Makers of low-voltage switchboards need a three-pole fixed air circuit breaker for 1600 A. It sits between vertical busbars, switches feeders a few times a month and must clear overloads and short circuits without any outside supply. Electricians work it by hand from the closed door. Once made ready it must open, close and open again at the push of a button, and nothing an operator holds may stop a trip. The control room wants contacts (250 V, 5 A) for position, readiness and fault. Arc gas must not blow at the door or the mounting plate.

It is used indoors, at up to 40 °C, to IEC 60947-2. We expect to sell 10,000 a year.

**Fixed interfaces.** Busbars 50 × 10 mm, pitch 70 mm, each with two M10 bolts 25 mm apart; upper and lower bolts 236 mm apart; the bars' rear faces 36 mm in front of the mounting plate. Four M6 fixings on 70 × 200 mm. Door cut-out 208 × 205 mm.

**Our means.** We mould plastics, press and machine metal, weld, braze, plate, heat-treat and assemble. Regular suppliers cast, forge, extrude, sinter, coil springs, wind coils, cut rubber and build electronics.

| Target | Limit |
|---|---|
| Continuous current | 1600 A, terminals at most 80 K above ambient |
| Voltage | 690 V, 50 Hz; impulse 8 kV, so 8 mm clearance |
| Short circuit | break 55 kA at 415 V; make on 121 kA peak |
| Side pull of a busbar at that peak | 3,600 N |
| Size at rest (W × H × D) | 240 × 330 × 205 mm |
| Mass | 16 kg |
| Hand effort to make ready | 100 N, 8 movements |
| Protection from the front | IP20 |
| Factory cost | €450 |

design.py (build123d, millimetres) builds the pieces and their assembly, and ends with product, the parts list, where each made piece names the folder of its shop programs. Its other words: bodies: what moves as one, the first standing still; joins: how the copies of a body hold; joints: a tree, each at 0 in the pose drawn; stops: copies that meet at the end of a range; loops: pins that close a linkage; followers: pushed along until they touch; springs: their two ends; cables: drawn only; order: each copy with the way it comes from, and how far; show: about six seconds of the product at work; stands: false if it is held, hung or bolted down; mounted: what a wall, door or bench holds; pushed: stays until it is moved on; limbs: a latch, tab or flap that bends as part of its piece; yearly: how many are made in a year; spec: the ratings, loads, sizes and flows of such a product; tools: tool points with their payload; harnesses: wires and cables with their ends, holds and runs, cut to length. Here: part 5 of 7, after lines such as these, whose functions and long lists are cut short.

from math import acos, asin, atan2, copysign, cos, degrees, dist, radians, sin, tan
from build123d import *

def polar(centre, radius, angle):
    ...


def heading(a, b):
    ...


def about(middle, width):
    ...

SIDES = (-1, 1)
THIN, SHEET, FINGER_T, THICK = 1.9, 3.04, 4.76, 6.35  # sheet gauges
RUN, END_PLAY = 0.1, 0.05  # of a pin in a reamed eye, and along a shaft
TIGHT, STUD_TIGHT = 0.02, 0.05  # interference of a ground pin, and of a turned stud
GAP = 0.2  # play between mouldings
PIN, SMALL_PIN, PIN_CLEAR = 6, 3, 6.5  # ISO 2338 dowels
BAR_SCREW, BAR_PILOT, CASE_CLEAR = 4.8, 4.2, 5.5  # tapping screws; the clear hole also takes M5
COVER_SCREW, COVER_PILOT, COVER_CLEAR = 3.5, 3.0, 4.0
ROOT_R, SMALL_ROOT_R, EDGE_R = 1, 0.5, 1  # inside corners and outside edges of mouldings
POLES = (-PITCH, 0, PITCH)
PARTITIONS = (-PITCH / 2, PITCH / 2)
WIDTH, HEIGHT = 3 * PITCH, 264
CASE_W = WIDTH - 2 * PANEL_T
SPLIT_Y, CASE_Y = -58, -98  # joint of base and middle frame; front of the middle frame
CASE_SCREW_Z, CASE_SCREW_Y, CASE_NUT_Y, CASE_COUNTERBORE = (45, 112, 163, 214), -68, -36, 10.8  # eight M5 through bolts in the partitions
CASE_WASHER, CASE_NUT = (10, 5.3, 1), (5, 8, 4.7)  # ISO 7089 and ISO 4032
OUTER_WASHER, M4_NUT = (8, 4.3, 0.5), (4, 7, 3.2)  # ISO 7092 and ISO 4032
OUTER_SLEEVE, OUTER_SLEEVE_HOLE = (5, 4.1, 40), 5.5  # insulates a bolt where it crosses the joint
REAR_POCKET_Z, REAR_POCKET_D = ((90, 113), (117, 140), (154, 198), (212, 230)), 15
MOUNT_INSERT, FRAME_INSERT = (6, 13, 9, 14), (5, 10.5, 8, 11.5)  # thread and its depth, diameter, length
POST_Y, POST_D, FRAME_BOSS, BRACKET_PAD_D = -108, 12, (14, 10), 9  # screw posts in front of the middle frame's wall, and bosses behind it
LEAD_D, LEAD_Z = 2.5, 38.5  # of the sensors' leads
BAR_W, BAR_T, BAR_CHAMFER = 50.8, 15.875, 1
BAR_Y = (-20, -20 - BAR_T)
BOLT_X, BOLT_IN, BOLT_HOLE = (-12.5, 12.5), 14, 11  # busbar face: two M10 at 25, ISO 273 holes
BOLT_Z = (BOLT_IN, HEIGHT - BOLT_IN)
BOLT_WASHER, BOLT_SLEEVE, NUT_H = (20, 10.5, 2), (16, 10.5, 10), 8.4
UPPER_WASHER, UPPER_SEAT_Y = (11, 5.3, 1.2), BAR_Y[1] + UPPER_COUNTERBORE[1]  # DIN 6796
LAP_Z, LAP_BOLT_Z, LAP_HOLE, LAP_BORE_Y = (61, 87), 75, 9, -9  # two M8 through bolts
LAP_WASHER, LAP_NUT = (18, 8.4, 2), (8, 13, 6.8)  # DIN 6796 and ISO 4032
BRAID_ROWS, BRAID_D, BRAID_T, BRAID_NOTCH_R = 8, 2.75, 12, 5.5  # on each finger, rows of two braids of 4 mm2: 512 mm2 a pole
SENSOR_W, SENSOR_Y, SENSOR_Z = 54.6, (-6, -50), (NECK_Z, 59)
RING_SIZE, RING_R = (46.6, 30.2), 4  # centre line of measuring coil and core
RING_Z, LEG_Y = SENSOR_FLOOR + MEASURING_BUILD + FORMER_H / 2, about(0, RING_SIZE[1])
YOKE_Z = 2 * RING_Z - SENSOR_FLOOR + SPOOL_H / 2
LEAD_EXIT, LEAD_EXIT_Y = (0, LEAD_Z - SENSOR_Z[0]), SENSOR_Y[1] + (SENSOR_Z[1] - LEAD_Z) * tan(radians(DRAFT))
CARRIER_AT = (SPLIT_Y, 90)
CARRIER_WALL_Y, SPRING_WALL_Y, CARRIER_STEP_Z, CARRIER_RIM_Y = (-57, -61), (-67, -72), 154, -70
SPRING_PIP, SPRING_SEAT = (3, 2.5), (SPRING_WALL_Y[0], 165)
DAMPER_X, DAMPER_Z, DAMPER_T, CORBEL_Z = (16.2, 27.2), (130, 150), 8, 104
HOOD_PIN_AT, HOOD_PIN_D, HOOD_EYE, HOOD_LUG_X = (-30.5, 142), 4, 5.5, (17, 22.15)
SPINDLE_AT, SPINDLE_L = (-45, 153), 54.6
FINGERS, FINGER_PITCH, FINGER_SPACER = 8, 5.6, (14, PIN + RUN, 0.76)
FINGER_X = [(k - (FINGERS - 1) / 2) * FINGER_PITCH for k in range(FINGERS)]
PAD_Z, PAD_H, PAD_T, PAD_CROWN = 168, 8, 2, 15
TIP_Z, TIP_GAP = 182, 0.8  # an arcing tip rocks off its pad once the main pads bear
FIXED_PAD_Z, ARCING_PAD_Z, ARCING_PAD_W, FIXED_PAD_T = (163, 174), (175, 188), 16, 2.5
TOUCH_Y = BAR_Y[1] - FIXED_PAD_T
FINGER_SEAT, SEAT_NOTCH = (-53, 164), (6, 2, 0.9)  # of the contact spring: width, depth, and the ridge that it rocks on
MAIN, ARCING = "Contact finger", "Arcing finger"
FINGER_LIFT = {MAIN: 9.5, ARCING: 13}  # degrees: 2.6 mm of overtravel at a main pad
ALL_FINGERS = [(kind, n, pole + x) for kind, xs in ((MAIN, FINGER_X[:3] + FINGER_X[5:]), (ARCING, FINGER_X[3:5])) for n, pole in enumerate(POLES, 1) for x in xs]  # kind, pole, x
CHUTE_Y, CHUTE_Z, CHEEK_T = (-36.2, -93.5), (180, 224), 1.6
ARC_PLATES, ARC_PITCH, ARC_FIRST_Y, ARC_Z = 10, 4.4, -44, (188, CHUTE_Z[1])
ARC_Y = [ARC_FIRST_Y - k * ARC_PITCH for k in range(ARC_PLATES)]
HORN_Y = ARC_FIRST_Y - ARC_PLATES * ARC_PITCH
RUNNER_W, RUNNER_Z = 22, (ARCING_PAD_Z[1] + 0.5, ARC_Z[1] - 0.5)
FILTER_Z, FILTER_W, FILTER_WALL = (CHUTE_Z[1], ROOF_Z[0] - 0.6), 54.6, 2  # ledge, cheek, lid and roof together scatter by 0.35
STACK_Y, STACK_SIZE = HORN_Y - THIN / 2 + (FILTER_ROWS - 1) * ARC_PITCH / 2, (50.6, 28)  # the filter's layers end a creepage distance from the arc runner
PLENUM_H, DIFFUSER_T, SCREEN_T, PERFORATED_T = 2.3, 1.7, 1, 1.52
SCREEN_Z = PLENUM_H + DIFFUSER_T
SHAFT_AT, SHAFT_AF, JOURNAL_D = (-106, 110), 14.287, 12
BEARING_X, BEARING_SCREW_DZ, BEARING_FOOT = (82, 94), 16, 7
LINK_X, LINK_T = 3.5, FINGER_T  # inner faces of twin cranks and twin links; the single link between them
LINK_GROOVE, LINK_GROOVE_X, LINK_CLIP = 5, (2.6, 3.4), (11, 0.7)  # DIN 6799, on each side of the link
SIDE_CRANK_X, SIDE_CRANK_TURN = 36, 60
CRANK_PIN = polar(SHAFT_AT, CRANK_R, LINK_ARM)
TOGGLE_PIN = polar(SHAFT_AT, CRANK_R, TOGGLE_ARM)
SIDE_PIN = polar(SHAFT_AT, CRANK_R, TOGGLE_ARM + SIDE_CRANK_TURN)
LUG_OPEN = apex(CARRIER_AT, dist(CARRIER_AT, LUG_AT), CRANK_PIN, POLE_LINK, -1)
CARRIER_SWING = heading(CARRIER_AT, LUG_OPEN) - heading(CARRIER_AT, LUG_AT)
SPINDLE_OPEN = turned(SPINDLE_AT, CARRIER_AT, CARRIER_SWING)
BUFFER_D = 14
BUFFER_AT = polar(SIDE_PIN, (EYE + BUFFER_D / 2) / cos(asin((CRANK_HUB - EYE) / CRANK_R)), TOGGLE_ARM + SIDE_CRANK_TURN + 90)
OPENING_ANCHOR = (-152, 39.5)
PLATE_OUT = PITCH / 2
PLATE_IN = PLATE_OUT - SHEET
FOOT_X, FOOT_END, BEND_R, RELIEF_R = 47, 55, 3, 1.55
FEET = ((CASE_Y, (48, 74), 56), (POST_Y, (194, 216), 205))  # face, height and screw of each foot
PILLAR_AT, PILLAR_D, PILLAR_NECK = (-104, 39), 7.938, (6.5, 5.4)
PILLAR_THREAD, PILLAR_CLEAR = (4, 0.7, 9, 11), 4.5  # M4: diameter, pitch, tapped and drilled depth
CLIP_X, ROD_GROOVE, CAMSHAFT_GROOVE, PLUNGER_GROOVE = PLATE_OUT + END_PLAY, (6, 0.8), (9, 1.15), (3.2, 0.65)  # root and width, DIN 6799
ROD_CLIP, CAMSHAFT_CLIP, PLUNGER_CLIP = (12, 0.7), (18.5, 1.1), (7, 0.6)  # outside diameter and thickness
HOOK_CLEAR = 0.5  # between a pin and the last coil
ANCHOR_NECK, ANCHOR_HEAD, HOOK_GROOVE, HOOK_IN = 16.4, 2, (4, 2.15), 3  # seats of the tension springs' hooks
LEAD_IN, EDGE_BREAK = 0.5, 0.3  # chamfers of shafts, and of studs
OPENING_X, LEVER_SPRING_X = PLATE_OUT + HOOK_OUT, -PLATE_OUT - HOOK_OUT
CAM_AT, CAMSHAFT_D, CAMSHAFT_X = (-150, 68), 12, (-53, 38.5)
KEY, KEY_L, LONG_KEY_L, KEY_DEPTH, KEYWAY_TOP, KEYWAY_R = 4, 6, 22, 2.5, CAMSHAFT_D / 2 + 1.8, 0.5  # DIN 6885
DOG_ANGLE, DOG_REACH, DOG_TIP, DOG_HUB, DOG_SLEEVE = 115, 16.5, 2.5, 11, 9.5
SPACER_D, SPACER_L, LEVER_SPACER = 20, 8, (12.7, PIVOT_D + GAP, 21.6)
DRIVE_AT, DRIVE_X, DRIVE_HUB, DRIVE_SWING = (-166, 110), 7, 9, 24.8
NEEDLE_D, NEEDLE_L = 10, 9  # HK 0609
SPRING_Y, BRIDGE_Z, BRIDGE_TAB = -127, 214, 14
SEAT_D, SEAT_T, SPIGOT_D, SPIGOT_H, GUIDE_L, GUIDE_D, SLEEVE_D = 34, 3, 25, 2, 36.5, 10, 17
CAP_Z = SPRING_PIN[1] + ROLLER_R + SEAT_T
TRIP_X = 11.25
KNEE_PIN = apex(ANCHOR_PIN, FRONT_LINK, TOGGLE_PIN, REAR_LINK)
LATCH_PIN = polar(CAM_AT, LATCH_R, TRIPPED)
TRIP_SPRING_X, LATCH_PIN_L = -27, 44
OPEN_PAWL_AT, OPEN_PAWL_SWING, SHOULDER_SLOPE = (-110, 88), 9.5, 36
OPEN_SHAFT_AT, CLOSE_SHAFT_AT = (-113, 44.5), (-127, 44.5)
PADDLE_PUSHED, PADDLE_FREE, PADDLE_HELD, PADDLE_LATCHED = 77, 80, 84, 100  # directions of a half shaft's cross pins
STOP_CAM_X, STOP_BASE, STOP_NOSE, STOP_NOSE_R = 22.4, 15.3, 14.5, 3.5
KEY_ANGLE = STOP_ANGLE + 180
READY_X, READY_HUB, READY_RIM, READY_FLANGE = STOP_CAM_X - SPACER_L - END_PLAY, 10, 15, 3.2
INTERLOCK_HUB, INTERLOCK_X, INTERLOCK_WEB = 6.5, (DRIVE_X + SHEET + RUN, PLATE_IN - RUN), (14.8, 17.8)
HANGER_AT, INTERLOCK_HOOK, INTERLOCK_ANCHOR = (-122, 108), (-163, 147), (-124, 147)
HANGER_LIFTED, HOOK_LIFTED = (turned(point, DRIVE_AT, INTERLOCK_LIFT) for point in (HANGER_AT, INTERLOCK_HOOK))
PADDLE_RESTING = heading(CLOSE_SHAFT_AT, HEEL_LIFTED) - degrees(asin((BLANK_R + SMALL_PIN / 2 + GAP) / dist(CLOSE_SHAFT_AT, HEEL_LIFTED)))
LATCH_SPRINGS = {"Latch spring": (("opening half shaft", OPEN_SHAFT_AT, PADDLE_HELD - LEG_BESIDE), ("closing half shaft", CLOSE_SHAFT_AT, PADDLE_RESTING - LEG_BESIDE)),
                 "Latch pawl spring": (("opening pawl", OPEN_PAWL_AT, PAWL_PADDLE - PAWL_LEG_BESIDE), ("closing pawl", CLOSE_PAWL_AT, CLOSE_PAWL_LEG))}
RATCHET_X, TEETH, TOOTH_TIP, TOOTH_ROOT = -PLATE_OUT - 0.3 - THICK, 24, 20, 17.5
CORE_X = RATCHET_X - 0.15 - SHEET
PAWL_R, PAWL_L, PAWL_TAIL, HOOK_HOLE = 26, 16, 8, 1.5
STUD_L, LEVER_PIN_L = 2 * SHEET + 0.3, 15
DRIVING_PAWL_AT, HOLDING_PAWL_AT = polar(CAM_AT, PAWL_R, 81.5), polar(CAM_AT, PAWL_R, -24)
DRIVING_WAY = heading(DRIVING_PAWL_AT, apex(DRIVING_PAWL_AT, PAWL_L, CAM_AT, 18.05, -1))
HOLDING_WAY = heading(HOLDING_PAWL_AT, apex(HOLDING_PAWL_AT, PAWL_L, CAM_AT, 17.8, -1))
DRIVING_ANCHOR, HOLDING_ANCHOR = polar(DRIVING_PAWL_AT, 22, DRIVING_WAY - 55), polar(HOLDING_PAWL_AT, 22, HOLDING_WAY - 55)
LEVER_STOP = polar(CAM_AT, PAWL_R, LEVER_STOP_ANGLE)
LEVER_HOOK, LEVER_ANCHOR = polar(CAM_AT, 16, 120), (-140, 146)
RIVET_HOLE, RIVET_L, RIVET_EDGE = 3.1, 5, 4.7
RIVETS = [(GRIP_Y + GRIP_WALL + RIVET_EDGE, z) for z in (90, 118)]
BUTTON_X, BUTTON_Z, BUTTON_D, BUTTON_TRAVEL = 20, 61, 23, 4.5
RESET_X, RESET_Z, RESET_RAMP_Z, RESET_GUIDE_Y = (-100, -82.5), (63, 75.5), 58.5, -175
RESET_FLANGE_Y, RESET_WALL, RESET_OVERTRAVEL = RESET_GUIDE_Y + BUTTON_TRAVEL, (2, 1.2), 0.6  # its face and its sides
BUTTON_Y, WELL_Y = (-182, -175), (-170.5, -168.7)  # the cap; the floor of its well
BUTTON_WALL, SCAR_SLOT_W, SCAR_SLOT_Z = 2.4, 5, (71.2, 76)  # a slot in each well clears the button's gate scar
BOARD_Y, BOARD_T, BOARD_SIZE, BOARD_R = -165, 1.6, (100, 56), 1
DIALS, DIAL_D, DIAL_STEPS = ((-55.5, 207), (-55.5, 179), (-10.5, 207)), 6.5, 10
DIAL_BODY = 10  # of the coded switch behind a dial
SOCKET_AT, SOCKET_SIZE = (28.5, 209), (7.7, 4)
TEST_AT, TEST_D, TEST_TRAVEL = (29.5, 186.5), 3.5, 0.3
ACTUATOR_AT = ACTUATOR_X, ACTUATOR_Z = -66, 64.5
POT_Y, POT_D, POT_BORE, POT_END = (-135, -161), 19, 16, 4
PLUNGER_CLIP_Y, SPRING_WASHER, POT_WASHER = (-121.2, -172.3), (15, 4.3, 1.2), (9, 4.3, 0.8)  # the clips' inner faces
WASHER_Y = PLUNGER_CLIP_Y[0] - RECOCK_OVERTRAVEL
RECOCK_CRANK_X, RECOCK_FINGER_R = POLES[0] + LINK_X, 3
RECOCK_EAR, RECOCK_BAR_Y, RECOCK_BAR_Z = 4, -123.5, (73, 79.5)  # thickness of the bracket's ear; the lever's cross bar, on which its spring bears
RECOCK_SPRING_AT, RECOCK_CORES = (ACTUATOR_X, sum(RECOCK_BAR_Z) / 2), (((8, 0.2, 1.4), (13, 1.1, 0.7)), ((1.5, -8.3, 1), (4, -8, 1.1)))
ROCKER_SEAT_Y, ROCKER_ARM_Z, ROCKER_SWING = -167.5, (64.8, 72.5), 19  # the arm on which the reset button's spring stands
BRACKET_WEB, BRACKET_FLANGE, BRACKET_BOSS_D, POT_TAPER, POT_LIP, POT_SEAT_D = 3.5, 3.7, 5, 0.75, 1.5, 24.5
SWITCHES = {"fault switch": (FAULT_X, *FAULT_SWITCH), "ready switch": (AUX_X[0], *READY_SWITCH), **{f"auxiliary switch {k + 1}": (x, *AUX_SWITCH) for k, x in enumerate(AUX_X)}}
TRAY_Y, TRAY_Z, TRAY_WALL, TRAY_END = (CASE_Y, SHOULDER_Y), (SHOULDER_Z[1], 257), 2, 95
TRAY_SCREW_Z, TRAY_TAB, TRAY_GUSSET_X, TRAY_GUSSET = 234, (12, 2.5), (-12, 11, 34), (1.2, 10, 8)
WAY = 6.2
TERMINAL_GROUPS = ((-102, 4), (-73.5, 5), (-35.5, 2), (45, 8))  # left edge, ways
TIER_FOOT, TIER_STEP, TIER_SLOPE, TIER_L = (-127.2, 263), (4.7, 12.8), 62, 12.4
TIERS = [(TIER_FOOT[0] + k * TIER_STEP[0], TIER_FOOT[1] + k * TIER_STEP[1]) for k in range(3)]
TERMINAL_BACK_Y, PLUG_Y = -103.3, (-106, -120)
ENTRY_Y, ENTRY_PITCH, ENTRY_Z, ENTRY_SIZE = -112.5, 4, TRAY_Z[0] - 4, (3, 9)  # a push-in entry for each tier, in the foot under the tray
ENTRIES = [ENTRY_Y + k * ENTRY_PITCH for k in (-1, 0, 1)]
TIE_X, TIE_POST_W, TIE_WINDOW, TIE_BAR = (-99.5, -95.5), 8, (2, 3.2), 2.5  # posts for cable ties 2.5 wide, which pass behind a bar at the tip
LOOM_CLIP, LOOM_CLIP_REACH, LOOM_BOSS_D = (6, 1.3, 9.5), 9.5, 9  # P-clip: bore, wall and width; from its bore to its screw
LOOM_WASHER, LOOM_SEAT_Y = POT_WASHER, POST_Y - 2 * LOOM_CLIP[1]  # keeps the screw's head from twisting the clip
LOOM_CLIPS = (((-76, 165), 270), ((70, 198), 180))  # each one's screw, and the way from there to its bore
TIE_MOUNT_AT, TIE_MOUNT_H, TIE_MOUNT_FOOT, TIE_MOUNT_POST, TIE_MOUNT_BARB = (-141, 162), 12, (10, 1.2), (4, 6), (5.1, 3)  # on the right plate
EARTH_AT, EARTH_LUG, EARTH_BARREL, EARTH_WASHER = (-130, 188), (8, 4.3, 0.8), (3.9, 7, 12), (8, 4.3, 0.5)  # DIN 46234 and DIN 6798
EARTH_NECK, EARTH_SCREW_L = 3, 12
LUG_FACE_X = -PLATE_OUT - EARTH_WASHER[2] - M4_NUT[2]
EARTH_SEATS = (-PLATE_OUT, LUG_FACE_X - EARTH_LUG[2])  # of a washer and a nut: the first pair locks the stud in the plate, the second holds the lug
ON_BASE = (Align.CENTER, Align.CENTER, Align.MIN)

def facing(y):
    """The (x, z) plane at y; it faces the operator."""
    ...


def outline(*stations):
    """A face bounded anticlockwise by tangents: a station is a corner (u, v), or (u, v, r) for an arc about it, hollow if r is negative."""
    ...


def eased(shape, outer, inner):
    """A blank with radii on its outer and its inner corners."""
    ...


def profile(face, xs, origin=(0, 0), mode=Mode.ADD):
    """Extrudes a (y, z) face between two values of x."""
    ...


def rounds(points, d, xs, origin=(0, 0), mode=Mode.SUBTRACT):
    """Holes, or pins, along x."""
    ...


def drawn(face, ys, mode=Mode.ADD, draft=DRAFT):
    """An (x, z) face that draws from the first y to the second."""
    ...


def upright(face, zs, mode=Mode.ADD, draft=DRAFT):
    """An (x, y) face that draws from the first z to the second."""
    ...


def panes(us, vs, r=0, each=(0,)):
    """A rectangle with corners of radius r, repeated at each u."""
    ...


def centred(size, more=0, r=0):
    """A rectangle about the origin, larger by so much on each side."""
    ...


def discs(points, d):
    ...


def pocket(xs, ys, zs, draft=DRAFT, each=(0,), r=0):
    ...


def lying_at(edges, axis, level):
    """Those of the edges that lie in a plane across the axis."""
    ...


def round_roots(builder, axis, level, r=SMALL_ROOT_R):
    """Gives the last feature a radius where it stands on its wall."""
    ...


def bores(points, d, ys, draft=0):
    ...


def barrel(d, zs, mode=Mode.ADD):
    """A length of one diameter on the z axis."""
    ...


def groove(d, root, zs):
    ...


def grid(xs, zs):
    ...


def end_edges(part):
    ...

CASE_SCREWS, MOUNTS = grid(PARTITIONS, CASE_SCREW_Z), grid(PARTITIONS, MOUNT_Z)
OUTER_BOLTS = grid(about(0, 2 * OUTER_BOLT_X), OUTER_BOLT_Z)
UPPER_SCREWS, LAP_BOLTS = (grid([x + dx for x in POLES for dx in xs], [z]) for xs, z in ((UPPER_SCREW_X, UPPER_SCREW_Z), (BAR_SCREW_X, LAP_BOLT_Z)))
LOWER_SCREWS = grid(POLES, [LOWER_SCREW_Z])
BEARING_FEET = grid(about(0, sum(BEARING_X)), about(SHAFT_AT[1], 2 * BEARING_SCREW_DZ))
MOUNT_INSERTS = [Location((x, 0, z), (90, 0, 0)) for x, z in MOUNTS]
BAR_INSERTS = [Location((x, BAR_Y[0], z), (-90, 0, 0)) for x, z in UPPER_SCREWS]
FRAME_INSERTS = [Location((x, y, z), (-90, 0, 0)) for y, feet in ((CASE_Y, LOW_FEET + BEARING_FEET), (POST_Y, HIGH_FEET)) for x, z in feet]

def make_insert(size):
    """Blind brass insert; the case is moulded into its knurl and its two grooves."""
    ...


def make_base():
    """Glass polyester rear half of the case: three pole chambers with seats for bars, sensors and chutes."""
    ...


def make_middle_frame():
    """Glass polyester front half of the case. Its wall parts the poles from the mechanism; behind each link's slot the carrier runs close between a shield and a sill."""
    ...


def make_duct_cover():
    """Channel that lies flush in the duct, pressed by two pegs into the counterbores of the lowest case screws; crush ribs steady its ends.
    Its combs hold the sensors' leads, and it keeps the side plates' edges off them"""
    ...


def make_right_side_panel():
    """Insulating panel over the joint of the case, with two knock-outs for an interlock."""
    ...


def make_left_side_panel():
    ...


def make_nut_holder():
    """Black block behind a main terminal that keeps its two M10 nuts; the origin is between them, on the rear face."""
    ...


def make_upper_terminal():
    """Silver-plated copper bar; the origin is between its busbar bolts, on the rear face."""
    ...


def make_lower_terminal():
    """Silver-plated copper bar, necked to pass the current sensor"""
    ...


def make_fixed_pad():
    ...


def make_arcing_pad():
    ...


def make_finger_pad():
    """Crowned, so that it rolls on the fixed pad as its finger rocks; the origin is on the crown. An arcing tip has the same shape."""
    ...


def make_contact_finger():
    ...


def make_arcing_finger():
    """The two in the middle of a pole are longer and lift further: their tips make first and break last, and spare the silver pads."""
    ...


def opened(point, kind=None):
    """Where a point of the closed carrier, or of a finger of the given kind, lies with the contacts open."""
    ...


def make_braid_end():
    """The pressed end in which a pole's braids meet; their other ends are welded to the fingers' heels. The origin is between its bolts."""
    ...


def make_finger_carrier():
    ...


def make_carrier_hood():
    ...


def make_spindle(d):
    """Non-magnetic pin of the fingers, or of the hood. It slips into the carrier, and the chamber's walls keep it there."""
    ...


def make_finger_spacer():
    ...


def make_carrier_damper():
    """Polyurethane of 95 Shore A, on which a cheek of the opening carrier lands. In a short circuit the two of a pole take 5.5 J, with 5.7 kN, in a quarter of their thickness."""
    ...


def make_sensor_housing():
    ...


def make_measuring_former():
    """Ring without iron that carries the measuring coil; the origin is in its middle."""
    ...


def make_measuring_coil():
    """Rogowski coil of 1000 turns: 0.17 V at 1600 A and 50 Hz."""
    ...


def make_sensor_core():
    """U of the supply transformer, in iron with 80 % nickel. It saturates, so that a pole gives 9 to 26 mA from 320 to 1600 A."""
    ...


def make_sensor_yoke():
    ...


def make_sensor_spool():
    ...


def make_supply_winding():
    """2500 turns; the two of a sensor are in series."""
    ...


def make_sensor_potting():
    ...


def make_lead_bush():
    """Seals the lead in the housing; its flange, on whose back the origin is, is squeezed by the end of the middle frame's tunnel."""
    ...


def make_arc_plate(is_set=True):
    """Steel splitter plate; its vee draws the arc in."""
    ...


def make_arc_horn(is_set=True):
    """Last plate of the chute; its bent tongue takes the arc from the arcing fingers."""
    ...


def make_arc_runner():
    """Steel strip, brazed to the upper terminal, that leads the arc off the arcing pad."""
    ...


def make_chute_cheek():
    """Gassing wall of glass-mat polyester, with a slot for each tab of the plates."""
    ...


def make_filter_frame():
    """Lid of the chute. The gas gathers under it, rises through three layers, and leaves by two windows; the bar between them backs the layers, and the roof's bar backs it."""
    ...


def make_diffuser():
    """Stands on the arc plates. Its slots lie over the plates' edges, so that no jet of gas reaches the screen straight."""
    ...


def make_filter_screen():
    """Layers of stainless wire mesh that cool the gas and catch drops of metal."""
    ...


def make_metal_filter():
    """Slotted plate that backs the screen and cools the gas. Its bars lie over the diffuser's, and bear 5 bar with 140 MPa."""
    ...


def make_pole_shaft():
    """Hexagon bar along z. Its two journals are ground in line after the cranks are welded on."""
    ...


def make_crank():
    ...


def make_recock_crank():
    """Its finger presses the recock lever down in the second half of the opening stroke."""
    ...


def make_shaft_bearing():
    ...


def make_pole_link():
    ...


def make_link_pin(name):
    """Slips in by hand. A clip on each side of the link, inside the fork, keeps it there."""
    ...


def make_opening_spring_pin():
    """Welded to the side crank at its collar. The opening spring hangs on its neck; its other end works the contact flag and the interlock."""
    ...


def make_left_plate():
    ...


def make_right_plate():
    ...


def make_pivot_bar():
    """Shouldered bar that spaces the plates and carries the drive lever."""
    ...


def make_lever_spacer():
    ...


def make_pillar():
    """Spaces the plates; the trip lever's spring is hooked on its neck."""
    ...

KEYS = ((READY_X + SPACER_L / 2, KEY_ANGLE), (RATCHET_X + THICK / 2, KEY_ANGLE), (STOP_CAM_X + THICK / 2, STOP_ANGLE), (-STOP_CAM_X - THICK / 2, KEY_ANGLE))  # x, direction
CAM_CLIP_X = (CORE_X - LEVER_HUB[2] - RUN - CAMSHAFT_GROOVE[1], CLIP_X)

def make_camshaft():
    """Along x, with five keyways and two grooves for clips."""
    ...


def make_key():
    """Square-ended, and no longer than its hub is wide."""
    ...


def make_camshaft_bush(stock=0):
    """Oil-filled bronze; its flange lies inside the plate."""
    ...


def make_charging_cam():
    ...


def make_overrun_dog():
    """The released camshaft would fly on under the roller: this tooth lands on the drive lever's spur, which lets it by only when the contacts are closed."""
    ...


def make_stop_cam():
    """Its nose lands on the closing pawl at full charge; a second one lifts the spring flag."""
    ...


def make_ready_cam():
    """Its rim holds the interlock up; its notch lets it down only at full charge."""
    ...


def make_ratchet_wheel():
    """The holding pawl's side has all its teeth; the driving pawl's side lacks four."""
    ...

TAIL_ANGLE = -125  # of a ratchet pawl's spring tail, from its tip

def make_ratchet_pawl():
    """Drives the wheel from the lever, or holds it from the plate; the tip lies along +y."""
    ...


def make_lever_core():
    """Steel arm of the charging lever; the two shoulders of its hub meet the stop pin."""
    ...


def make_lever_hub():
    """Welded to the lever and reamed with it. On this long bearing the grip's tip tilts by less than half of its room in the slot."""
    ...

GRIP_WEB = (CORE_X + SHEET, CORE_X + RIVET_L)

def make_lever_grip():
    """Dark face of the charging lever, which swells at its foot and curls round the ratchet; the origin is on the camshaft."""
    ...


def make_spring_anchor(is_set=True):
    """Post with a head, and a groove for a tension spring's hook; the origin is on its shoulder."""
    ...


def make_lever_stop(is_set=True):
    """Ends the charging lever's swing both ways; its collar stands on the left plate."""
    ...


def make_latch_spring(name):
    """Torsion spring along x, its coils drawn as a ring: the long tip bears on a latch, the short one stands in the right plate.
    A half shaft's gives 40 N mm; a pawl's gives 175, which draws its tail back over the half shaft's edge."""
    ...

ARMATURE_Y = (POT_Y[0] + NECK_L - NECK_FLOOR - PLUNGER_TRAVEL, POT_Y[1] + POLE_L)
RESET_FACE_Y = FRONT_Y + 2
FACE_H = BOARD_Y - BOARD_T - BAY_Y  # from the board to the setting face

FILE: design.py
def make_dial_switch():
    with BuildPart() as switch:
        Box(DIAL_BODY, DIAL_BODY, 5, align=ON_BASE)
        barrel(4.1, (1, 5), Mode.SUBTRACT)
    return switch.part


def make_dial():
    with BuildPart() as dial:
        barrel(4, (1, 5.1))
        barrel(DIAL_D, (5.1, FACE_H + 0.3))
        with Locations((0, 0.6, FACE_H + 0.3)):
            Box(0.9, DIAL_D - 1, 2, mode=Mode.SUBTRACT)
    return dial.part


def make_lamp():
    """3 mm LED on its spacer."""
    with BuildPart() as lamp:
        barrel(4, (0, FACE_H - 4))
        barrel(3, (0, FACE_H + 0.3))
        fillet(lamp.edges().group_by(Axis.Z)[-1], 1)
    return lamp.part


def make_test_socket():
    with BuildPart() as socket:
        Box(*SOCKET_SIZE, FACE_H - 0.5, align=ON_BASE)
        with BuildSketch(Plane.XY.offset(FACE_H)):
            Rectangle(SOCKET_SIZE[0] - 0.8, SOCKET_SIZE[1] - 0.8)
            Rectangle(5, 1, mode=Mode.SUBTRACT)
        extrude(amount=-6, mode=Mode.SUBTRACT)
    return socket.part


def make_test_switch():
    with BuildPart() as switch:
        Box(6, 6, 3.6, align=ON_BASE)
        barrel(TEST_D + 0.1, (1, 3.6), Mode.SUBTRACT)
    return switch.part


def make_test_key():
    with BuildPart() as key:
        barrel(TEST_D, (1 + TEST_TRAVEL, FACE_H + 0.3))
    return key.part


# ---- Control terminals
def make_terminal_tray():
    """Carrier of the control terminals, on top of the cover's shoulder."""
    (back, front), (low, top), xs = TRAY_Y, TRAY_Z, (TRAY_WALL - WIDTH / 2, TRAY_END)
    floor, inner, (gusset_t, gusset_l, gusset_h) = low + TRAY_WALL, (front + TRAY_WALL, back - TRAY_WALL), TRAY_GUSSET
    with BuildPart() as tray:
        upright(panes(about(0, WIDTH), TRAY_Y, EDGE_R), TRAY_Z)
        # Trough with gussets and a low rear kerb, the hollow of the right end, slots for the terminals' plugs and two screwed tabs
        trough = panes(xs, inner) - panes(about(0, gusset_t), (front, inner[0] + gusset_l), each=TRAY_GUSSET_X)
        for shape, zs in ((trough, (top, floor)), (panes((TRAY_END + gusset_t, WIDTH / 2 - TRAY_WALL), inner), (low, top - TRAY_WALL))):
            upright(eased(shape, ROOT_R, SMALL_ROOT_R), zs, Mode.SUBTRACT)
            round_roots(tray, Axis.Z, zs[1])
        slope = outline((inner[0] + ROOT_R, floor + gusset_h), (inner[0] + gusset_l + 1, floor + 1), (inner[0] + gusset_l + 1, top), (inner[0], top))
        profile(slope, (TRAY_GUSSET_X[0] - WAY, TRAY_GUSSET_X[-1] + WAY), mode=Mode.SUBTRACT)
        drawn(outline((xs[0], top), (xs[0] + 2 * ROOT_R, floor + TRAY_WALL + ROOT_R, ROOT_R), (xs[1] - 2 * ROOT_R, floor + TRAY_WALL + ROOT_R, ROOT_R), (xs[1], top)),
              (back, TERMINAL_BACK_Y), Mode.SUBTRACT, 0)
        for left, ways in TERMINAL_GROUPS:
            upright(panes((left - RUN / 2, left + ways * WAY + RUN / 2), (PLUG_Y[0] + RUN, PLUG_Y[1] - RUN)), (low, floor), Mode.SUBTRACT, 0)
        upright(panes(about(0, TRAY_TAB[0]), (CASE_Y - TRAY_TAB[1] - RUN / 2, CASE_Y + 1), each=PARTITIONS), (low, TRAY_SCREW_Z - 5))
        split(bisect_by=facing(CASE_Y))
        fillet(lying_at(tray.edges(), Axis.Z, low).filter_by(Axis.X).filter_by(lambda edge: abs(edge.length - TRAY_TAB[0]) < RUN), ROOT_R)
        bores(grid(PARTITIONS, [TRAY_SCREW_Z]), COVER_CLEAR, (CASE_Y, CASE_Y - 2 * TRAY_TAB[1]))
    return tray.part


def on_tier(tier, along):
    return Plane((0, *polar(tier, along, TIER_SLOPE)), x_dir=(1, 0, 0), z_dir=(0, *polar((0, 0), 1, TIER_SLOPE + 90)))


def make_terminal_pushers():
    """The three white release keys of one control terminal."""
    with BuildPart() as pushers:
        with BuildSketch(*[on_tier(tier, 5.4).offset(0.3) for tier in TIERS]):
            Rectangle(3.2, 3)
        extrude(amount=-9)
        first, last = (polar(polar(tier, 5.4, TIER_SLOPE), 9, TIER_SLOPE - 90) for tier in (TIERS[0], TIERS[-1]))
        profile(outline((*first, 1), (*last, 1)), about(0, 1))
    return pushers.part


def make_control_terminal():
    """One way of the three-tier spring-clamp terminal block. Each tier leads through to an entry in the foot, the lowest to the foremost."""
    floor, (plug_back, plug_front) = TRAY_Z[0] + TRAY_WALL, PLUG_Y
    steps = [point for tier in TIERS for point in (tier, polar(tier, TIER_L, TIER_SLOPE))]
    with BuildPart() as terminal:
        shape = outline((TIER_FOOT[0] + ROOT_R, floor + ROOT_R, ROOT_R), (plug_front, floor), (plug_front, TRAY_Z[0] - 0.1), (plug_front - 0.6, TRAY_Z[0] - 0.1), (plug_front + 0.5, ENTRY_Z), (plug_back, ENTRY_Z),
                        (plug_back, floor), (TERMINAL_BACK_Y, floor), (TERMINAL_BACK_Y, steps[-1][1]), *steps[::-1])
        profile(shape, about(0, WAY - 0.1))
        for along, d in ((9.6, 4.2), (2, 2)):  # wire entry, test hole
            with BuildSketch(*[on_tier(tier, along) for tier in TIERS]):
                Circle(d / 2)
            extrude(amount=-7, mode=Mode.SUBTRACT)
        pocket(about(0, 4), (TIER_FOOT[0], TIER_FOOT[0] + 1), (TRAY_Z[1] + 0.5, TIER_FOOT[1] - 1.5), draft=0)  # marker slot
        upright(discs(grid([0], ENTRIES), ENTRY_SIZE[0]), (ENTRY_Z, ENTRY_Z + ENTRY_SIZE[1]), Mode.SUBTRACT, 0)
        add(make_terminal_pushers(), mode=Mode.SUBTRACT)
    return terminal.part


# ---- Standard parts and springs
def tube(d, bore, length):
    with BuildPart() as ring:
        with BuildSketch():
            Circle(d / 2)
            Circle(bore / 2, mode=Mode.SUBTRACT)
        extrude(amount=length)
    return ring.part


def dowel(d, length):
    with BuildPart() as pin:
        barrel(d, (0, length))
        chamfer(end_edges(pin), d / 10)
    return pin.part


def make_needle_bearing():
    with BuildPart() as bearing:
        barrel(NEEDLE_D, about(0, NEEDLE_L))
        fillet(end_edges(bearing), LEAD_IN)
        barrel(PIN + TIGHT, about(0, NEEDLE_L), Mode.SUBTRACT)
    return bearing.part


def grooved_pin(d, length, seat):
    """Its grooves swell the length that stands in its seat."""
    with BuildPart() as pin:
        add(dowel(d, length))
        barrel(d + STUD_TIGHT, (seat[0] + LEAD_IN, seat[1] - LEAD_IN))
    return pin.part


def screw(d, length, head_d, head_h, crown, socket=0, point=0):
    """A screw with a hexagon socket, or else a cross recess; a thread-forming one has a point."""
    with BuildPart() as part:
        barrel(head_d, (0, head_h))
        fillet(part.edges().group_by(Axis.Z)[-1], crown)
        barrel(d, (0, point - length))
        if point:
            with Locations((0, 0, -length)):
                Cone(d / 10, d / 2, point, align=ON_BASE)
        with BuildSketch(Plane.XY.offset(head_h)):
            if socket:
                RegularPolygon(socket / 2, 6, major_radius=False)
            else:
                Rectangle(d, d / 5)
                Rectangle(d / 5, d)
        extrude(amount=-0.55 * head_h, mode=Mode.SUBTRACT)
    return part.part


def tapping_screw(d, length):
    return screw(d, length, 1.9 * d, 0.83 * d, 0.35 * d, point=0.8 * d)


def m5_screw(length):
    return screw(5, length, 8.5, 5, 0.5, socket=4)


def plate_screw(length):
    return screw(4, length, 7.6, 2.2, 1.8, socket=2.5)


def nut(d, across_flats, height):
    with BuildPart() as part:
        with BuildSketch():
            RegularPolygon(across_flats / 2, 6, major_radius=False)
            Circle(d / 2, mode=Mode.SUBTRACT)
        extrude(amount=height)
    return part.part

def make_earth_lug():
    """Its barrel lies along x."""
    (ring, bore, thickness), (barrel_d, *span) = EARTH_LUG, EARTH_BARREL
    with BuildPart() as lug:
        extrude(discs([(0, 0)], ring) + panes((0, span[1]), about(0, EARTH_NECK)) - discs([(0, 0)], bore), thickness)
        rounds([(0, barrel_d / 2)], barrel_d - RUN, span, mode=Mode.ADD)
    return lug.part


def make_loom_clip():
    """P-clip, drawn closed; the origin is under its screw, and its bore lies toward +x."""
    bore, wall, width = LOOM_CLIP
    eye = [(LOOM_CLIP_REACH, wall + bore / 2)]
    with BuildPart() as clip:
        strap = discs(eye, bore + 2 * wall) + panes((0, LOOM_CLIP_REACH), (0, 2 * wall)) - discs(eye, bore)
        drawn(strap, about(0, width), draft=0)
        barrel(width, (0, 2 * wall))
        barrel(COVER_CLEAR, (0, 2 * wall), Mode.SUBTRACT)
    return clip.part


def make_tie_mount():
    """Stand-off for a cable tie, whose barb snaps behind the plate."""
    (foot_d, foot_t), (barb_d, barb_l), stem = TIE_MOUNT_FOOT, TIE_MOUNT_BARB, PILLAR_CLEAR - RUN
    with BuildPart() as mount:
        barrel(foot_d, (0, foot_t))
        upright(centred(TIE_MOUNT_POST, r=SMALL_ROOT_R), (0, TIE_MOUNT_H), draft=0)
        profile(panes(about(0, TIE_WINDOW[1]), (TIE_MOUNT_H - TIE_BAR - TIE_WINDOW[0], TIE_MOUNT_H - TIE_BAR)), about(0, foot_d), mode=Mode.SUBTRACT)
        barrel(stem, (0, -SHEET))
        with Locations((0, 0, -SHEET - barb_l)):
            Cone(stem / 3, barb_d / 2, barb_l, align=ON_BASE)
    return mount.part


def e_clip(root, d, thickness):
    """DIN 6799, open toward +x."""
    with BuildPart() as clip:
        with BuildSketch():
            Circle(d / 2)
            Circle(root / 2, mode=Mode.SUBTRACT)
            Rectangle(d, 0.85 * root, align=(Align.MIN, Align.CENTER), mode=Mode.SUBTRACT)
        extrude(amount=thickness)
    return clip.part


def make_long_key():
    with BuildPart() as key:
        with BuildSketch():
            SlotOverall(LONG_KEY_L, KEY)
        extrude(amount=KEY)
        chamfer(end_edges(key), GAP)
    return key.part


def make_grip_rivet():
    with BuildPart() as rivet:
        barrel(5.2, (1.5, -RIVET_L - 1.5))
        fillet(end_edges(rivet), 1.2)
        groove(5.2, 3, (0, -RIVET_L))
    return rivet.part


def between_pins(x, a, a_r, b, b_r):
    """The ends of a tension spring that is hooked on two pins."""
    return (x, *polar(a, a_r, heading(a, b))), (x, *polar(b, b_r, heading(b, a)))


def from_pawl(x, pivot, way, anchor):
    return between_pins(x + SHEET / 2, polar(pivot, PAWL_TAIL, way + TAIL_ANGLE), 2.5, anchor, SMALL_PIN / 2)


DRIVING_X, HOLDING_X = CORE_X + SHEET + RUN, -PLATE_OUT - RUN - SHEET
CLOSING_LINK_X, INTERLOCK_SPRING_X = INTERLOCK_WEB[1] + RUN, PLATE_IN - (STUD_L - SHEET) / 2
# Outside diameter, wire, active coils, free length, and for each copy its two bodies and its two ends
COIL_SPRINGS = {
    "Closing spring": (34.5, 4.2, 5.5, 70.5, [("spring cap", "frame", (0, SPRING_Y, CAP_Z), (0, SPRING_Y, BRIDGE_Z))]),
    "Inner closing spring": (24.5, 3, 7.5, 66.5, [("spring cap", "frame", (0, SPRING_Y, CAP_Z + SPIGOT_H), (0, SPRING_Y, BRIDGE_Z - SPIGOT_H))]),
    "Interlock spring": (3, 0.4, 45, 24, [("closing interlock", "frame", *between_pins(INTERLOCK_SPRING_X, HOOK_LIFTED, SMALL_PIN / 2 + GAP, INTERLOCK_ANCHOR, SMALL_PIN / 2 + GAP))]),
    "Opening spring": (16, 2, 15, 52, [("pole shaft", "frame", *between_pins(OPENING_X, SIDE_PIN, PIN / 2, OPENING_ANCHOR, PIN / 2))]),
    "Trip lever spring": (7, 0.9, 16, 16, [("trip lever", "frame", *between_pins(TRIP_SPRING_X, LATCH_PIN, PIN / 2, PILLAR_AT, PILLAR_D / 2))]),
    "Lever spring": (7, 0.9, 43, 50, [("charging lever", "frame", *between_pins(LEVER_SPRING_X, LEVER_HOOK, SMALL_PIN / 2 + HOOK_CLEAR, LEVER_ANCHOR, PIN / 2))]),
    "Pawl spring": (2.8, 0.35, 20, 13, [("driving pawl", "charging lever", *from_pawl(DRIVING_X, DRIVING_PAWL_AT, DRIVING_WAY, DRIVING_ANCHOR)),
                                        ("holding pawl", "frame", *from_pawl(HOLDING_X, HOLDING_PAWL_AT, HOLDING_WAY, HOLDING_ANCHOR))]),
    "Plunger spring": (12.6, 1, 7, 40, [("spring washer", "frame", *[(ACTUATOR_X, y, ACTUATOR_Z) for y in (WASHER_Y - SPRING_WASHER[2], POT_Y[0])])]),
    "Armature spring": (5.2, 0.4, 6, 18, [("spring washer", "plunger", *[(ACTUATOR_X, y, ACTUATOR_Z) for y in (WASHER_Y - SPRING_WASHER[2], ARMATURE_Y[0])])]),
    "Reset spring": (5.5, 0.4, 6, 18.5, [("reset button", "reset rocker", *[(sum(RESET_X) / 2, y, sum(RESET_Z) / 2) for y in (RESET_FACE_Y + RESET_WALL[0], ROCKER_SEAT_Y)]),
                                         ("recock lever", "frame", *[(ACTUATOR_X, y, RECOCK_SPRING_AT[1]) for y in (RECOCK_BAR_Y, POT_Y[0] + POT_LIP)])]),
    "Button spring": (6.4, 0.55, 4, 12, [(button, "frame", *[(side * BUTTON_X, y, BUTTON_Z) for y in (BUTTON_Y[0] + BUTTON_WALL, WELL_Y[0])])
                                        for button, side in zip(("open button", "close button"), SIDES)]),
    **{name: (5.3, 1, 10, free, [(f"finger {k}", f"carrier {n}", (x, *opened(FINGER_SEAT, kind)), (x, *opened(SPRING_SEAT))) for k, (kind, n, x) in enumerate(ALL_FINGERS, 1) if kind == under])
       for name, free, under in (("Contact spring", 18.5, MAIN), ("Arcing spring", 19, ARCING))},
}


def make_coil_spring(name):
    outer, wire, *_, fitted = COIL_SPRINGS[name]
    return tube(outer, outer - 2 * wire, dist(*fitted[0][2:]))


# ---- Places
def at(x, point=(0, 0), angle=0):
    """For a piece that lies across x: its origin at the point, turned about x."""
    return Location((x, *point), (angle, 0, 0))


def pointing(side):
    """Turns a piece's x to the given side."""
    return Rot(Y=90 - 90 * side)


def along_x(x, point, side=1, turn=0):
    """For a round piece: its z points to the given side, and its x in the direction turn."""
    return Location(Plane((x, *point), x_dir=(0, *polar((0, 0), 1, turn)), z_dir=(side, 0, 0)))


def forward(y, point):
    """For a round piece at (x, z): its z points to the operator."""
    return Location((point[0], y, point[1]), (90, 0, 0))


def radial(x, centre, radius, angle):
    return Location(Plane((x, *polar(centre, radius, angle)), x_dir=(1, 0, 0), z_dir=(0, *polar((0, 0), 1, angle))))


def as_switch(x, top, way):
    return Location(Plane((x, *top), x_dir=(0, *polar((0, 0), 1, way - 90)), z_dir=(0, *polar((0, 0), 1, way))))


def twin(x):
    """The left faces of two plates whose inner faces stand x from the middle."""
    return -x - SHEET, x


def placed(piece, places):
    return [place * piece for place in places]


def pins(length, middles):
    """Dowels along x, each with its middle at (x, point)."""
    return placed(dowel(PIN, length), [along_x(x - length / 2, point) for x, point in middles])


def in_sensors(z, ys=(0,), dx=0):
    return [at(x + dx, (sum(BAR_Y) / 2 + y, SENSOR_Z[0] + z)) for x in POLES for y in ys]


def on_fingers(point, *kinds):
    """A point of the closed fingers of the given kinds, as it lies with the contacts open."""
    return [at(x, opened(point, kind), CARRIER_SWING - FINGER_LIFT[kind]) for kind, _, x in ALL_FINGERS if kind in kinds]


def latch_springs(name):
    return placed(make_latch_spring(name), [at(0, centre, angle) for _, centre, angle in LATCH_SPRINGS[name]])


def coil_springs(name):
    return placed(make_coil_spring(name), [Location(Plane(a, z_dir=Vector(b) - Vector(a))) for *_, a, b in COIL_SPRINGS[name][-1]])


BOLTS = [(x + dx, z) for x in POLES for z in BOLT_Z for dx in BOLT_X]
# Each pin's middle, and the way from which its clips are pushed on
LINK_PIN_PLACES = [*[(x, CRANK_PIN, 130) for x in POLES], (0, TOGGLE_PIN, 220), (0, KNEE_PIN, 130)]
CARRIER_PIN_PLACES = [(x, LUG_OPEN, 180 + CARRIER_SWING) for x in POLES]
LINK_CLIPS = [along_x(x + side * sum(LINK_GROOVE_X) / 2 - LINK_CLIP[1] / 2, point, turn=way + 180) for x, point, way in LINK_PIN_PLACES + CARRIER_PIN_PLACES for side in SIDES]
CLIPPED = (DRIVE_AT, OPEN_PAWL_AT, OPEN_SHAFT_AT, CLOSE_SHAFT_AT)
LONG_PADDLES = ((BUTTON_X, OPEN_SHAFT_AT, PADDLE_HELD), (BUTTON_X, CLOSE_SHAFT_AT, PADDLE_RESTING), (ACTUATOR_X, OPEN_SHAFT_AT, PADDLE_HELD))
PARTS_Y = BOARD_Y - BOARD_T
SWITCH_PLACES = [as_switch(*switch) for switch in SWITCHES.values()]

if __name__ == "__main__":
    assembly = Compound(children=[
        Location() * make_base(),  # Base-1
        Location() * make_middle_frame(),  # Middle frame-1
        at(CASE_W / 2) * make_right_side_panel(),  # Right side panel-1
        at(-CASE_W / 2) * make_left_side_panel(),  # Left side panel-1
        *placed(make_insert(MOUNT_INSERT), MOUNT_INSERTS),  # Mounting insert
        *placed(make_insert(FRAME_INSERT), FRAME_INSERTS),  # Frame insert
        *placed(make_insert(FRAME_INSERT), BAR_INSERTS),  # Bar insert
        *placed(m5_screw(40), [forward(CASE_SCREW_Y - CASE_WASHER[2], p) for p in CASE_SCREWS]),  # Case screw
        *placed(tube(*CASE_WASHER), [forward(CASE_SCREW_Y, p) for p in CASE_SCREWS]),  # Case washer
        *placed(nut(*CASE_NUT), [forward(CASE_NUT_Y + CASE_NUT[2], p) * Rot(Z=30) for p in CASE_SCREWS]),  # Case nut
        *placed(screw(4, 90, 7, 4, 0.4, socket=3), [forward(CASE_Y - OUTER_WASHER[2], p) for p in OUTER_BOLTS]),  # Outer screw
        *placed(tube(*OUTER_WASHER), [forward(CASE_Y, p) for p in OUTER_BOLTS]),  # Outer washer
        *placed(tube(*OUTER_SLEEVE), [forward(SPLIT_Y + OUTER_SLEEVE[2] / 2, p) for p in OUTER_BOLTS]),  # Outer sleeve
        *placed(nut(*M4_NUT), [forward(M4_NUT[2] - REAR_POCKET_D, p) for p in OUTER_BOLTS]),  # Outer nut
        *placed(make_nut_holder(), [Location((x, 0, z), (0, turn, 0)) for x in POLES for z, turn in zip(BOLT_Z, (180, 0))]),  # Nut holder
        *placed(nut(10, 16, NUT_H), [forward(BAR_Y[0] + NUT_H, p) for p in BOLTS]),  # Terminal nut
        *placed(tube(*BOLT_WASHER), [forward(BAR_Y[1], p) for p in BOLTS]),  # Terminal washer
        *placed(tube(*BOLT_SLEEVE), [forward(BAR_Y[1] - BOLT_WASHER[2], p) for p in BOLTS]),  # Terminal sleeve
        *placed(screw(10, 40, 16, 10, 1, socket=8), [forward(BAR_Y[1] - BOLT_WASHER[2] - BOLT_SLEEVE[2], p) for p in BOLTS]),  # Terminal bolt
        *placed(make_upper_terminal(), [at(x, (BAR_Y[0], BOLT_Z[1])) for x in POLES]),  # Upper terminal
        *placed(make_lower_terminal(), [at(x, (BAR_Y[0], BOLT_Z[0])) for x in POLES]),  # Lower terminal
        *placed(make_fixed_pad(), [at(x, (BAR_Y[1], sum(FIXED_PAD_Z) / 2)) for x in POLES]),  # Fixed contact pad
        *placed(make_arcing_pad(), [at(x, (BAR_Y[1], sum(ARCING_PAD_Z) / 2)) for x in POLES]),  # Arcing pad
        *placed(make_arc_runner(), [at(x, (BAR_Y[1], RUNNER_Z[0])) for x in POLES]),  # Arc runner
        *placed(tube(*UPPER_WASHER), [forward(UPPER_SEAT_Y, p) for p in UPPER_SCREWS]),  # Bar washer
        *placed(m5_screw(16), [forward(UPPER_SEAT_Y - UPPER_WASHER[2], p) for p in UPPER_SCREWS]),  # Bar screw
        *placed(tapping_screw(BAR_SCREW, 32), [forward(BAR_Y[1], p) for p in LOWER_SCREWS]),  # Terminal screw
        *placed(make_sensor_housing(), in_sensors(0)),  # Sensor housing
        *placed(make_measuring_former(), in_sensors(RING_Z)),  # Measuring former
        *placed(make_measuring_coil(), in_sensors(RING_Z)),  # Measuring coil
        *placed(make_sensor_core(), in_sensors(YOKE_Z)),  # Sensor core
        *placed(make_sensor_yoke(), in_sensors(YOKE_Z, dx=RING_SIZE[0] / 2)),  # Sensor yoke
        *placed(make_sensor_spool(), in_sensors(YOKE_Z, LEG_Y)),  # Sensor spool
        *placed(make_supply_winding(), in_sensors(YOKE_Z, LEG_Y)),  # Supply winding
        *placed(make_sensor_potting(), in_sensors(0)),  # Sensor potting
        *placed(make_lead_bush(), [forward(LEAD_EXIT_Y, (x, LEAD_Z)) for x in POLES]),  # Lead bush
        Location() * make_duct_cover(),  # Duct cover-1
        *placed(make_loom_clip(), [forward(POST_Y, point) * Rot(Z=way) for point, way in LOOM_CLIPS]),  # Loom clip
        *placed(tube(*LOOM_WASHER), [forward(LOOM_SEAT_Y, point) for point, _ in LOOM_CLIPS]),  # Loom clip washer
        *placed(tapping_screw(COVER_SCREW, 13), [forward(LOOM_SEAT_Y - LOOM_WASHER[2], point) for point, _ in LOOM_CLIPS]),  # Loom clip screw
        along_x(PLATE_OUT, TIE_MOUNT_AT) * make_tie_mount(),  # Tie mount-1
        *placed(make_braid_end(), [at(x, (BAR_Y[1], LAP_BOLT_Z)) for x in POLES]),  # Braid
        *placed(tube(*LAP_WASHER), [forward(BAR_Y[1] - BRAID_T, p) for p in LAP_BOLTS]),  # Braid washer
        *placed(screw(8, 40, 13, 8, 0.8, socket=6), [forward(BAR_Y[1] - BRAID_T - LAP_WASHER[2], p) for p in LAP_BOLTS]),  # Braid bolt
        *placed(nut(*LAP_NUT), [forward(BAR_Y[0] + LAP_NUT[2], p) * Rot(Z=30) for p in LAP_BOLTS]),  # Braid nut
        *placed(make_contact_finger(), on_fingers(SPINDLE_AT, MAIN)),  # Contact finger
        *placed(make_arcing_finger(), on_fingers(SPINDLE_AT, ARCING)),  # Arcing finger
        *placed(make_finger_pad(), on_fingers((TOUCH_Y, PAD_Z), MAIN, ARCING)),  # Finger pad
        *placed(make_finger_pad(), on_fingers((TOUCH_Y - TIP_GAP, TIP_Z), ARCING)),  # Arcing tip
        *placed(make_finger_spacer(), [along_x(pole + x + (FINGER_PITCH - FINGER_SPACER[2]) / 2, SPINDLE_OPEN) for pole in POLES for x in FINGER_X[:-1]]),  # Finger spacer
        *coil_springs("Contact spring"),  # Contact spring
        *coil_springs("Arcing spring"),  # Arcing spring
        *placed(make_finger_carrier(), [at(x, CARRIER_AT, CARRIER_SWING) for x in POLES]),  # Finger carrier
        *placed(make_spindle(PIN), [along_x(x, SPINDLE_OPEN) for x in POLES]),  # Finger spindle
        *placed(make_carrier_hood(), [at(x, CARRIER_AT, CARRIER_SWING) for x in POLES]),  # Carrier hood
        *placed(make_spindle(HOOD_PIN_D), [along_x(x, opened(HOOD_PIN_AT)) for x in POLES]),  # Hood pin
        *placed(make_link_pin("Carrier pin"), [along_x(x, point) for x, point, _ in CARRIER_PIN_PLACES]),  # Carrier pin
        *placed(make_carrier_damper(), [at(x + side * sum(DAMPER_X) / 2, opened((CARRIER_WALL_Y[1], DAMPER_Z[0])), CARRIER_SWING) for x, side in grid(POLES, SIDES)]),  # Carrier damper
        *placed(make_pole_link(), [at(x, CRANK_PIN, heading(CRANK_PIN, LUG_OPEN)) for x in POLES]),  # Pole link
        *placed(make_arc_plate(), [at(x, (y, ARC_Z[0])) for x in POLES for y in ARC_Y]),  # Arc plate
        *placed(make_arc_horn(), [at(x, (HORN_Y, ARC_Z[0])) for x in POLES]),  # Arc horn
        *placed(make_chute_cheek(), [at(x + dx, (CHUTE_Y[0], CHUTE_Z[0])) for x in POLES for dx in (-BAR_W / 2 - CHEEK_T, BAR_W / 2)]),  # Chute cheek
        *placed(make_filter_frame(), [at(x, (STACK_Y, FILTER_Z[0])) for x in POLES]),  # Filter frame
        *placed(make_diffuser(), [at(x, (STACK_Y, FILTER_Z[0])) for x in POLES]),  # Diffuser
        *placed(make_filter_screen(), [at(x, (STACK_Y, FILTER_Z[0] + SCREEN_Z)) for x in POLES]),  # Filter screen
        *placed(make_metal_filter(), [at(x, (STACK_Y, FILTER_Z[0] + SCREEN_Z + SCREEN_T)) for x in POLES]),  # Metal filter
        along_x(0, SHAFT_AT, turn=30) * make_pole_shaft(),  # Pole shaft-1
        *placed(make_crank(), [*[at(x + dx, SHAFT_AT) for x in POLES for dx in twin(LINK_X) if x + dx != RECOCK_CRANK_X], at(SIDE_CRANK_X, SHAFT_AT, SIDE_CRANK_TURN)]),  # Crank
        at(RECOCK_CRANK_X, SHAFT_AT) * make_recock_crank(),  # Recock crank-1
        *placed(make_link_pin("Link pin"), [along_x(x, point) for x, point, _ in LINK_PIN_PLACES]),  # Link pin
        *placed(e_clip(LINK_GROOVE, *LINK_CLIP), LINK_CLIPS),  # Link clip
        along_x(OPENING_X + HOOK_IN, SIDE_PIN, -1) * make_opening_spring_pin(),  # Opening spring pin-1
        *placed(make_shaft_bearing(), [at(x, SHAFT_AT) for x in about(0, sum(BEARING_X))]),  # Shaft bearing
        *placed(m5_screw(16), [forward(CASE_Y - BEARING_FOOT, p) for p in BEARING_FEET]),  # Bearing screw
        *coil_springs("Opening spring"),  # Opening spring
        at(-PLATE_IN) * make_left_plate(),  # Left side plate-1
        at(PLATE_IN) * make_right_plate(),  # Right side plate-1
        *placed(m5_screw(12), [forward(y - SHEET, (side * FOOT_X, z)) for side in SIDES for y, _, z in FEET]),  # Mechanism screw
        along_x(0, DRIVE_AT) * make_pivot_bar(),  # Pivot bar-1
        along_x(RUN - PLATE_IN, DRIVE_AT) * make_lever_spacer(),  # Lever spacer-1
        along_x(0, PILLAR_AT) * make_pillar(),  # Pillar-1
        *placed(plate_screw(10), [along_x(side * PLATE_OUT, PILLAR_AT, side) for side in SIDES]),  # Pillar screw

        *placed(e_clip(ROD_GROOVE[0], *ROD_CLIP), [along_x(side * (CLIP_X + END_PLAY / 2), p, side) for p in CLIPPED for side in SIDES]),  # Shaft clip
        *placed(make_spring_anchor(), [along_x(PLATE_OUT, OPENING_ANCHOR), along_x(-PLATE_OUT, LEVER_ANCHOR, -1)]),  # Spring anchor
        along_x(-PLATE_OUT, LEVER_STOP, -1) * make_lever_stop(),  # Lever stop pin-1
        along_x(-PLATE_IN, EARTH_AT) * plate_screw(EARTH_SCREW_L),  # Earth screw-1
        *placed(tube(*EARTH_WASHER), [along_x(x, EARTH_AT, -1) for x in EARTH_SEATS]),  # Earth washer
        along_x(LUG_FACE_X, EARTH_AT, -1, 90) * make_earth_lug(),  # Earth lug-1
        *placed(nut(*M4_NUT), [along_x(x - EARTH_WASHER[2], EARTH_AT, -1) for x in EARTH_SEATS]),  # Earth nut
        along_x(PLATE_IN, BUFFER_AT) * dowel(PIN, 8),  # Buffer pin-1
        along_x(PLATE_OUT, BUFFER_AT) * tube(BUFFER_D, PIN - 0.1, 4.4),  # Opening buffer-1
        *placed(make_camshaft_bush(), [at(side * PLATE_IN, CAM_AT) * pointing(side) for side in SIDES]),  # Camshaft bush
        at(0, CAM_AT, KEY_ANGLE - 90) * make_camshaft(),  # Camshaft-1
        *placed(make_key(), [radial(x, CAM_AT, CAMSHAFT_D / 2 - KEY_DEPTH, angle) for x, angle in KEYS]),  # Key
        radial(0, CAM_AT, CAMSHAFT_D / 2 - KEY_DEPTH, DOG_ANGLE) * make_long_key(),  # Long key-1
        at(-THICK / 2, CAM_AT) * make_charging_cam(),  # Charging cam-1
        *placed(make_stop_cam(), [at(x - THICK / 2, CAM_AT, angle) for x, angle in KEYS[2:4]]),  # Stop cam
        at(READY_X, CAM_AT) * make_ready_cam(),  # Ready cam-1
        *placed(make_overrun_dog(), [at(side * (TRIP_X - END_PLAY), CAM_AT, DOG_ANGLE) * pointing(-side) for side in SIDES]),  # Overrun dog
        along_x(END_PLAY - STOP_CAM_X, CAM_AT) * tube(SPACER_D, CAMSHAFT_D, SPACER_L),  # Camshaft spacer-1
        at(RATCHET_X, CAM_AT) * make_ratchet_wheel(),  # Ratchet wheel-1
        along_x(CORE_X, CAM_AT, -1) * make_lever_hub(),  # Lever hub-1
        *placed(e_clip(CAMSHAFT_GROOVE[0], *CAMSHAFT_CLIP), [along_x(x + END_PLAY / 2, CAM_AT) for x in CAM_CLIP_X]),  # Camshaft clip
        at(CORE_X, CAM_AT) * make_lever_core(),  # Charging lever-1
        at(0, CAM_AT) * make_lever_grip(),  # Lever grip-1
        *placed(make_grip_rivet(), [along_x(GRIP_WEB[1], p) for p in RIVETS]),  # Grip rivet
        *placed(make_ratchet_pawl(), [at(DRIVING_X, DRIVING_PAWL_AT, DRIVING_WAY), at(HOLDING_X, HOLDING_PAWL_AT, HOLDING_WAY)]),  # Ratchet pawl
